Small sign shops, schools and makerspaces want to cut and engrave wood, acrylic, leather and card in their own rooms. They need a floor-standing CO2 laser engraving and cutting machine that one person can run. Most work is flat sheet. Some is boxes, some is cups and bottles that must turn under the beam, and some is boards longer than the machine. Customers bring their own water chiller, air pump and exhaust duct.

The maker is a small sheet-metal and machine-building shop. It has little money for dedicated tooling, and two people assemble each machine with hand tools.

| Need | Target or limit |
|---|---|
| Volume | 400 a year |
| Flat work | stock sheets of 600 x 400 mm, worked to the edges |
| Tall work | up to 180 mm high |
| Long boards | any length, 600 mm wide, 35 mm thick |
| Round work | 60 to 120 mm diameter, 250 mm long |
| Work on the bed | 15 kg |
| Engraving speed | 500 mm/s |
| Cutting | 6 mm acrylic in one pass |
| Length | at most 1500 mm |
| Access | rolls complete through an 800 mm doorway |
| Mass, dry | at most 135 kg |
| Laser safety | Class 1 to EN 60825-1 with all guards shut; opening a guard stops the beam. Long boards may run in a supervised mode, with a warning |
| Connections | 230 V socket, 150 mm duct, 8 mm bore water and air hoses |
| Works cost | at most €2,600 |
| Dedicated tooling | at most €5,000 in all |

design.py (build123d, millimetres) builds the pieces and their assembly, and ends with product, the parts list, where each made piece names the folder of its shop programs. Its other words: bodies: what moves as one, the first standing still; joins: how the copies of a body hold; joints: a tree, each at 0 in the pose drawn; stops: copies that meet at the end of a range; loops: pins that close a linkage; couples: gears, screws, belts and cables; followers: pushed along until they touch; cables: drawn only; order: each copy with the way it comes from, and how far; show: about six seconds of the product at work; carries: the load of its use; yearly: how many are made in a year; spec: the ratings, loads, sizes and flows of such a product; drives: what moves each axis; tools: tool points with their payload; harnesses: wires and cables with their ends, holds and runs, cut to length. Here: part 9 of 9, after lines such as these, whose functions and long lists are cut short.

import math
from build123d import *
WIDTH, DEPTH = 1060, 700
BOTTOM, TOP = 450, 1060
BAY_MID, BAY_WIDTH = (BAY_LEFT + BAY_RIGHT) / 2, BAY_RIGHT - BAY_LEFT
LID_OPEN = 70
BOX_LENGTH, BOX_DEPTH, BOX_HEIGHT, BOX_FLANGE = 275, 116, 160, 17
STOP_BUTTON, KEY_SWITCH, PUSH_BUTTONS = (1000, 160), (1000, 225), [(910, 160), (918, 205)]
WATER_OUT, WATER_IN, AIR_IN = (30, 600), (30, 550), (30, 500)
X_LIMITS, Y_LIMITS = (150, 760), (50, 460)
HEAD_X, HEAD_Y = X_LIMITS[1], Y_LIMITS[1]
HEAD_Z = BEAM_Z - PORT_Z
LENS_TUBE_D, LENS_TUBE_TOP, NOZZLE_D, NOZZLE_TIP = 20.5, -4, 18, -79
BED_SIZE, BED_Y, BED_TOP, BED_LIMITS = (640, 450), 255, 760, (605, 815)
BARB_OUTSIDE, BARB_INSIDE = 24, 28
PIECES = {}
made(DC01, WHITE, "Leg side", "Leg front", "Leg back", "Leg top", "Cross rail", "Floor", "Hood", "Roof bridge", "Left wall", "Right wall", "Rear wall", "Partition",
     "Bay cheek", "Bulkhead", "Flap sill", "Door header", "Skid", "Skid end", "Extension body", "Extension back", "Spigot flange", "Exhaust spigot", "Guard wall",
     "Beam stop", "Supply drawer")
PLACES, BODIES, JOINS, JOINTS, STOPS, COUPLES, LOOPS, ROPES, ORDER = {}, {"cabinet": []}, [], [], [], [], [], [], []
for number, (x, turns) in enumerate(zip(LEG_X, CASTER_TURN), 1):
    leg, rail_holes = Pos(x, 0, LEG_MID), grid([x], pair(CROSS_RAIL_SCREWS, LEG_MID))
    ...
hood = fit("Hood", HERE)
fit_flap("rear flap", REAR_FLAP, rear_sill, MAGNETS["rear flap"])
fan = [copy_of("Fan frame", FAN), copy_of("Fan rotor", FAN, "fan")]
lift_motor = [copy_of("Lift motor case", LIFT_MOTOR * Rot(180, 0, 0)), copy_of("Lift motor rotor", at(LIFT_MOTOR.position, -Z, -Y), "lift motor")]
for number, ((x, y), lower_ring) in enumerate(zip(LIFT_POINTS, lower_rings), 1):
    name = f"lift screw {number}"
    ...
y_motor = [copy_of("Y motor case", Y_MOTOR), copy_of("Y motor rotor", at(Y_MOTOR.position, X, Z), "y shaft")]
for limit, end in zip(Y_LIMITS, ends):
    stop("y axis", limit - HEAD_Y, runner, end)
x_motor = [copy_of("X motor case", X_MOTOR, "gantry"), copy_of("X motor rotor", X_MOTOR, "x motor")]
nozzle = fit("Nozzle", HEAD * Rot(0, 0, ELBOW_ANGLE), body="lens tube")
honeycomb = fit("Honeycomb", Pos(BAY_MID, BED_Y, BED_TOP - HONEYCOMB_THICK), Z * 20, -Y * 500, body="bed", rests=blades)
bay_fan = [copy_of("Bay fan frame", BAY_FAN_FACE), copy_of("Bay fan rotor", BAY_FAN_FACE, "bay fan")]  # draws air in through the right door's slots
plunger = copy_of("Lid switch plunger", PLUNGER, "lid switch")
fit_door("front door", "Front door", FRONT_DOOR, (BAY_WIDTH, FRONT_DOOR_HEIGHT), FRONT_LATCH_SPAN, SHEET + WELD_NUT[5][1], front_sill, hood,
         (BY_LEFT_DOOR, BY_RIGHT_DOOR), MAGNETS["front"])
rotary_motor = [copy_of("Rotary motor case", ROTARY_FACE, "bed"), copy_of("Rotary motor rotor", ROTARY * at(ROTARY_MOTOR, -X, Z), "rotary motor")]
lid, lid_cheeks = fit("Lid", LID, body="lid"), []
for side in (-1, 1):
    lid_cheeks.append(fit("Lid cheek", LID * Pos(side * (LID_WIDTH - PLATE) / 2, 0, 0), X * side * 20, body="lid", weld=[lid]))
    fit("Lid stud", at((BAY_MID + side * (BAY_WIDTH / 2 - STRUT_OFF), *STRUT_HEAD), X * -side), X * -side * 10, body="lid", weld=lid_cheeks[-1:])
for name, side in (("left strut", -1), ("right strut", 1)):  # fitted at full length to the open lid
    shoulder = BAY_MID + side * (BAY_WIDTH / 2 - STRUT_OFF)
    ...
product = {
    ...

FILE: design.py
    "pieces": PIECES,

    "bodies": BODIES,
    "joins": JOINS,
    "joints": JOINTS,
    "stops": STOPS,
    "loops": LOOPS,
    "couples": COUPLES,
    "followers": [{"joint": "lid switch", "between": [plunger, lid_cheeks[1]], "toward": 1}],
    "drives": [
        {"joint": "x axis", "by": x_motor, "rated": 30, "peak": 42, "speed": 600, "brake": False},  # 0.4 N m, 60 mm a turn
        {"joint": "y axis", "by": y_motor, "rated": 30, "peak": 42, "speed": 400, "brake": False},
        {"joint": "z axis", "by": lift_motor, "rated": 550, "peak": 750, "speed": 15, "brake": False},  # 1.2 N m; the screws lock themselves
        {"joint": "rotary axis", "by": rotary_motor, "rated": 0.3, "peak": 0.5, "speed": 720, "brake": False},  # 1 : 1; what the belt's teeth carry
        {"joint": "fan", "by": fan, "rated": 0.05, "peak": 0.08, "speed": 15600, "brake": False},
        {"joint": "bay fan", "by": bay_fan, "rated": 0.002, "peak": 0.003, "speed": 24000, "brake": False},
    ],
    "tools": [{"on": honeycomb, "at": [BAY_MID, BED_Y, BED_TOP], "payload_kg": 20},
              {"on": nozzle, "at": [HEAD_X, HEAD_Y, HEAD_Z + NOZZLE_TIP], "payload_kg": 0}],
    "carries": [{"on": [honeycomb], "newtons": 200}],
    "cables": ROPES,
    "harnesses": HARNESSES,
    "order": ORDER,
    "show": [
        {"move": {"lid": LID_OPEN}, "seconds": 1.2},
        {"move": {"z axis": -100}, "seconds": 0.8},
        {"move": {"x axis": -600, "fan": 720}, "seconds": 1},
        {"move": {"y axis": -400, "fan": 1440}, "seconds": 1},
        {"move": {"x axis": -200, "y axis": BED_Y - HEAD_Y, "fan": 1980}, "seconds": 0.8},
        {"move": {"x axis": -420, "rotary axis": 180, "fan": 2340}, "seconds": 0.6},
        {"move": {"x axis": -200, "rotary axis": 360, "fan": 2700}, "seconds": 0.6},
        {"move": {"x axis": 0, "y axis": 0, "z axis": 0}, "seconds": 1},
    ],
    "spec": {
        "size": [WIDTH + BOX_LENGTH, None, 1080],
        "grams": 106000,
        "volts": 230,
        "watts": 900,
        "work": [{"drive": f"{axis} axis", "by": "motor", "out": f"{axis} axis", "travel": limits[1] - limits[0], "newtons": newtons, "rated": rated}
                 for axis, limits, newtons, rated in (("x", X_LIMITS, 10, 30), ("y", Y_LIMITS, 15, 30), ("z", BED_LIMITS, 200, 550))],
        "loads": [{"on": honeycomb, "newtons": 200, "way": [0, 0, -1], "at": [BAY_MID, BED_Y, BED_TOP]}],
        "flows": [{"of": "water", "bar": 0.3, "bore": 5, **{mouth: [x, DEPTH + BARB_OUTSIDE - 2, z] for mouth, (x, z) in (("in", WATER_IN), ("out", WATER_OUT))}},
                  {"of": "air", "bar": 0.3, "bore": 2, "in": [AIR_IN[0], DEPTH + BARB_OUTSIDE - 2, AIR_IN[1]], "out": [HEAD_X, HEAD_Y, HEAD_Z + NOZZLE_TIP + 1]}],
        "mates": [["X rail-1", "mini rail 12"], ["Y rail-1", "mini rail 12"], ["X motor bracket-1", "NEMA 17 mount"],
                  ["Y motor bracket-1", "NEMA 17 mount"], ["Lift motor bracket-1", "NEMA 23 mount"],
                  ["Rotary motor bracket-1", "NEMA 23 mount"], [hood, "22 hole", [*STOP_BUTTON, TOP], [0, 0, 1]]],
    },
}
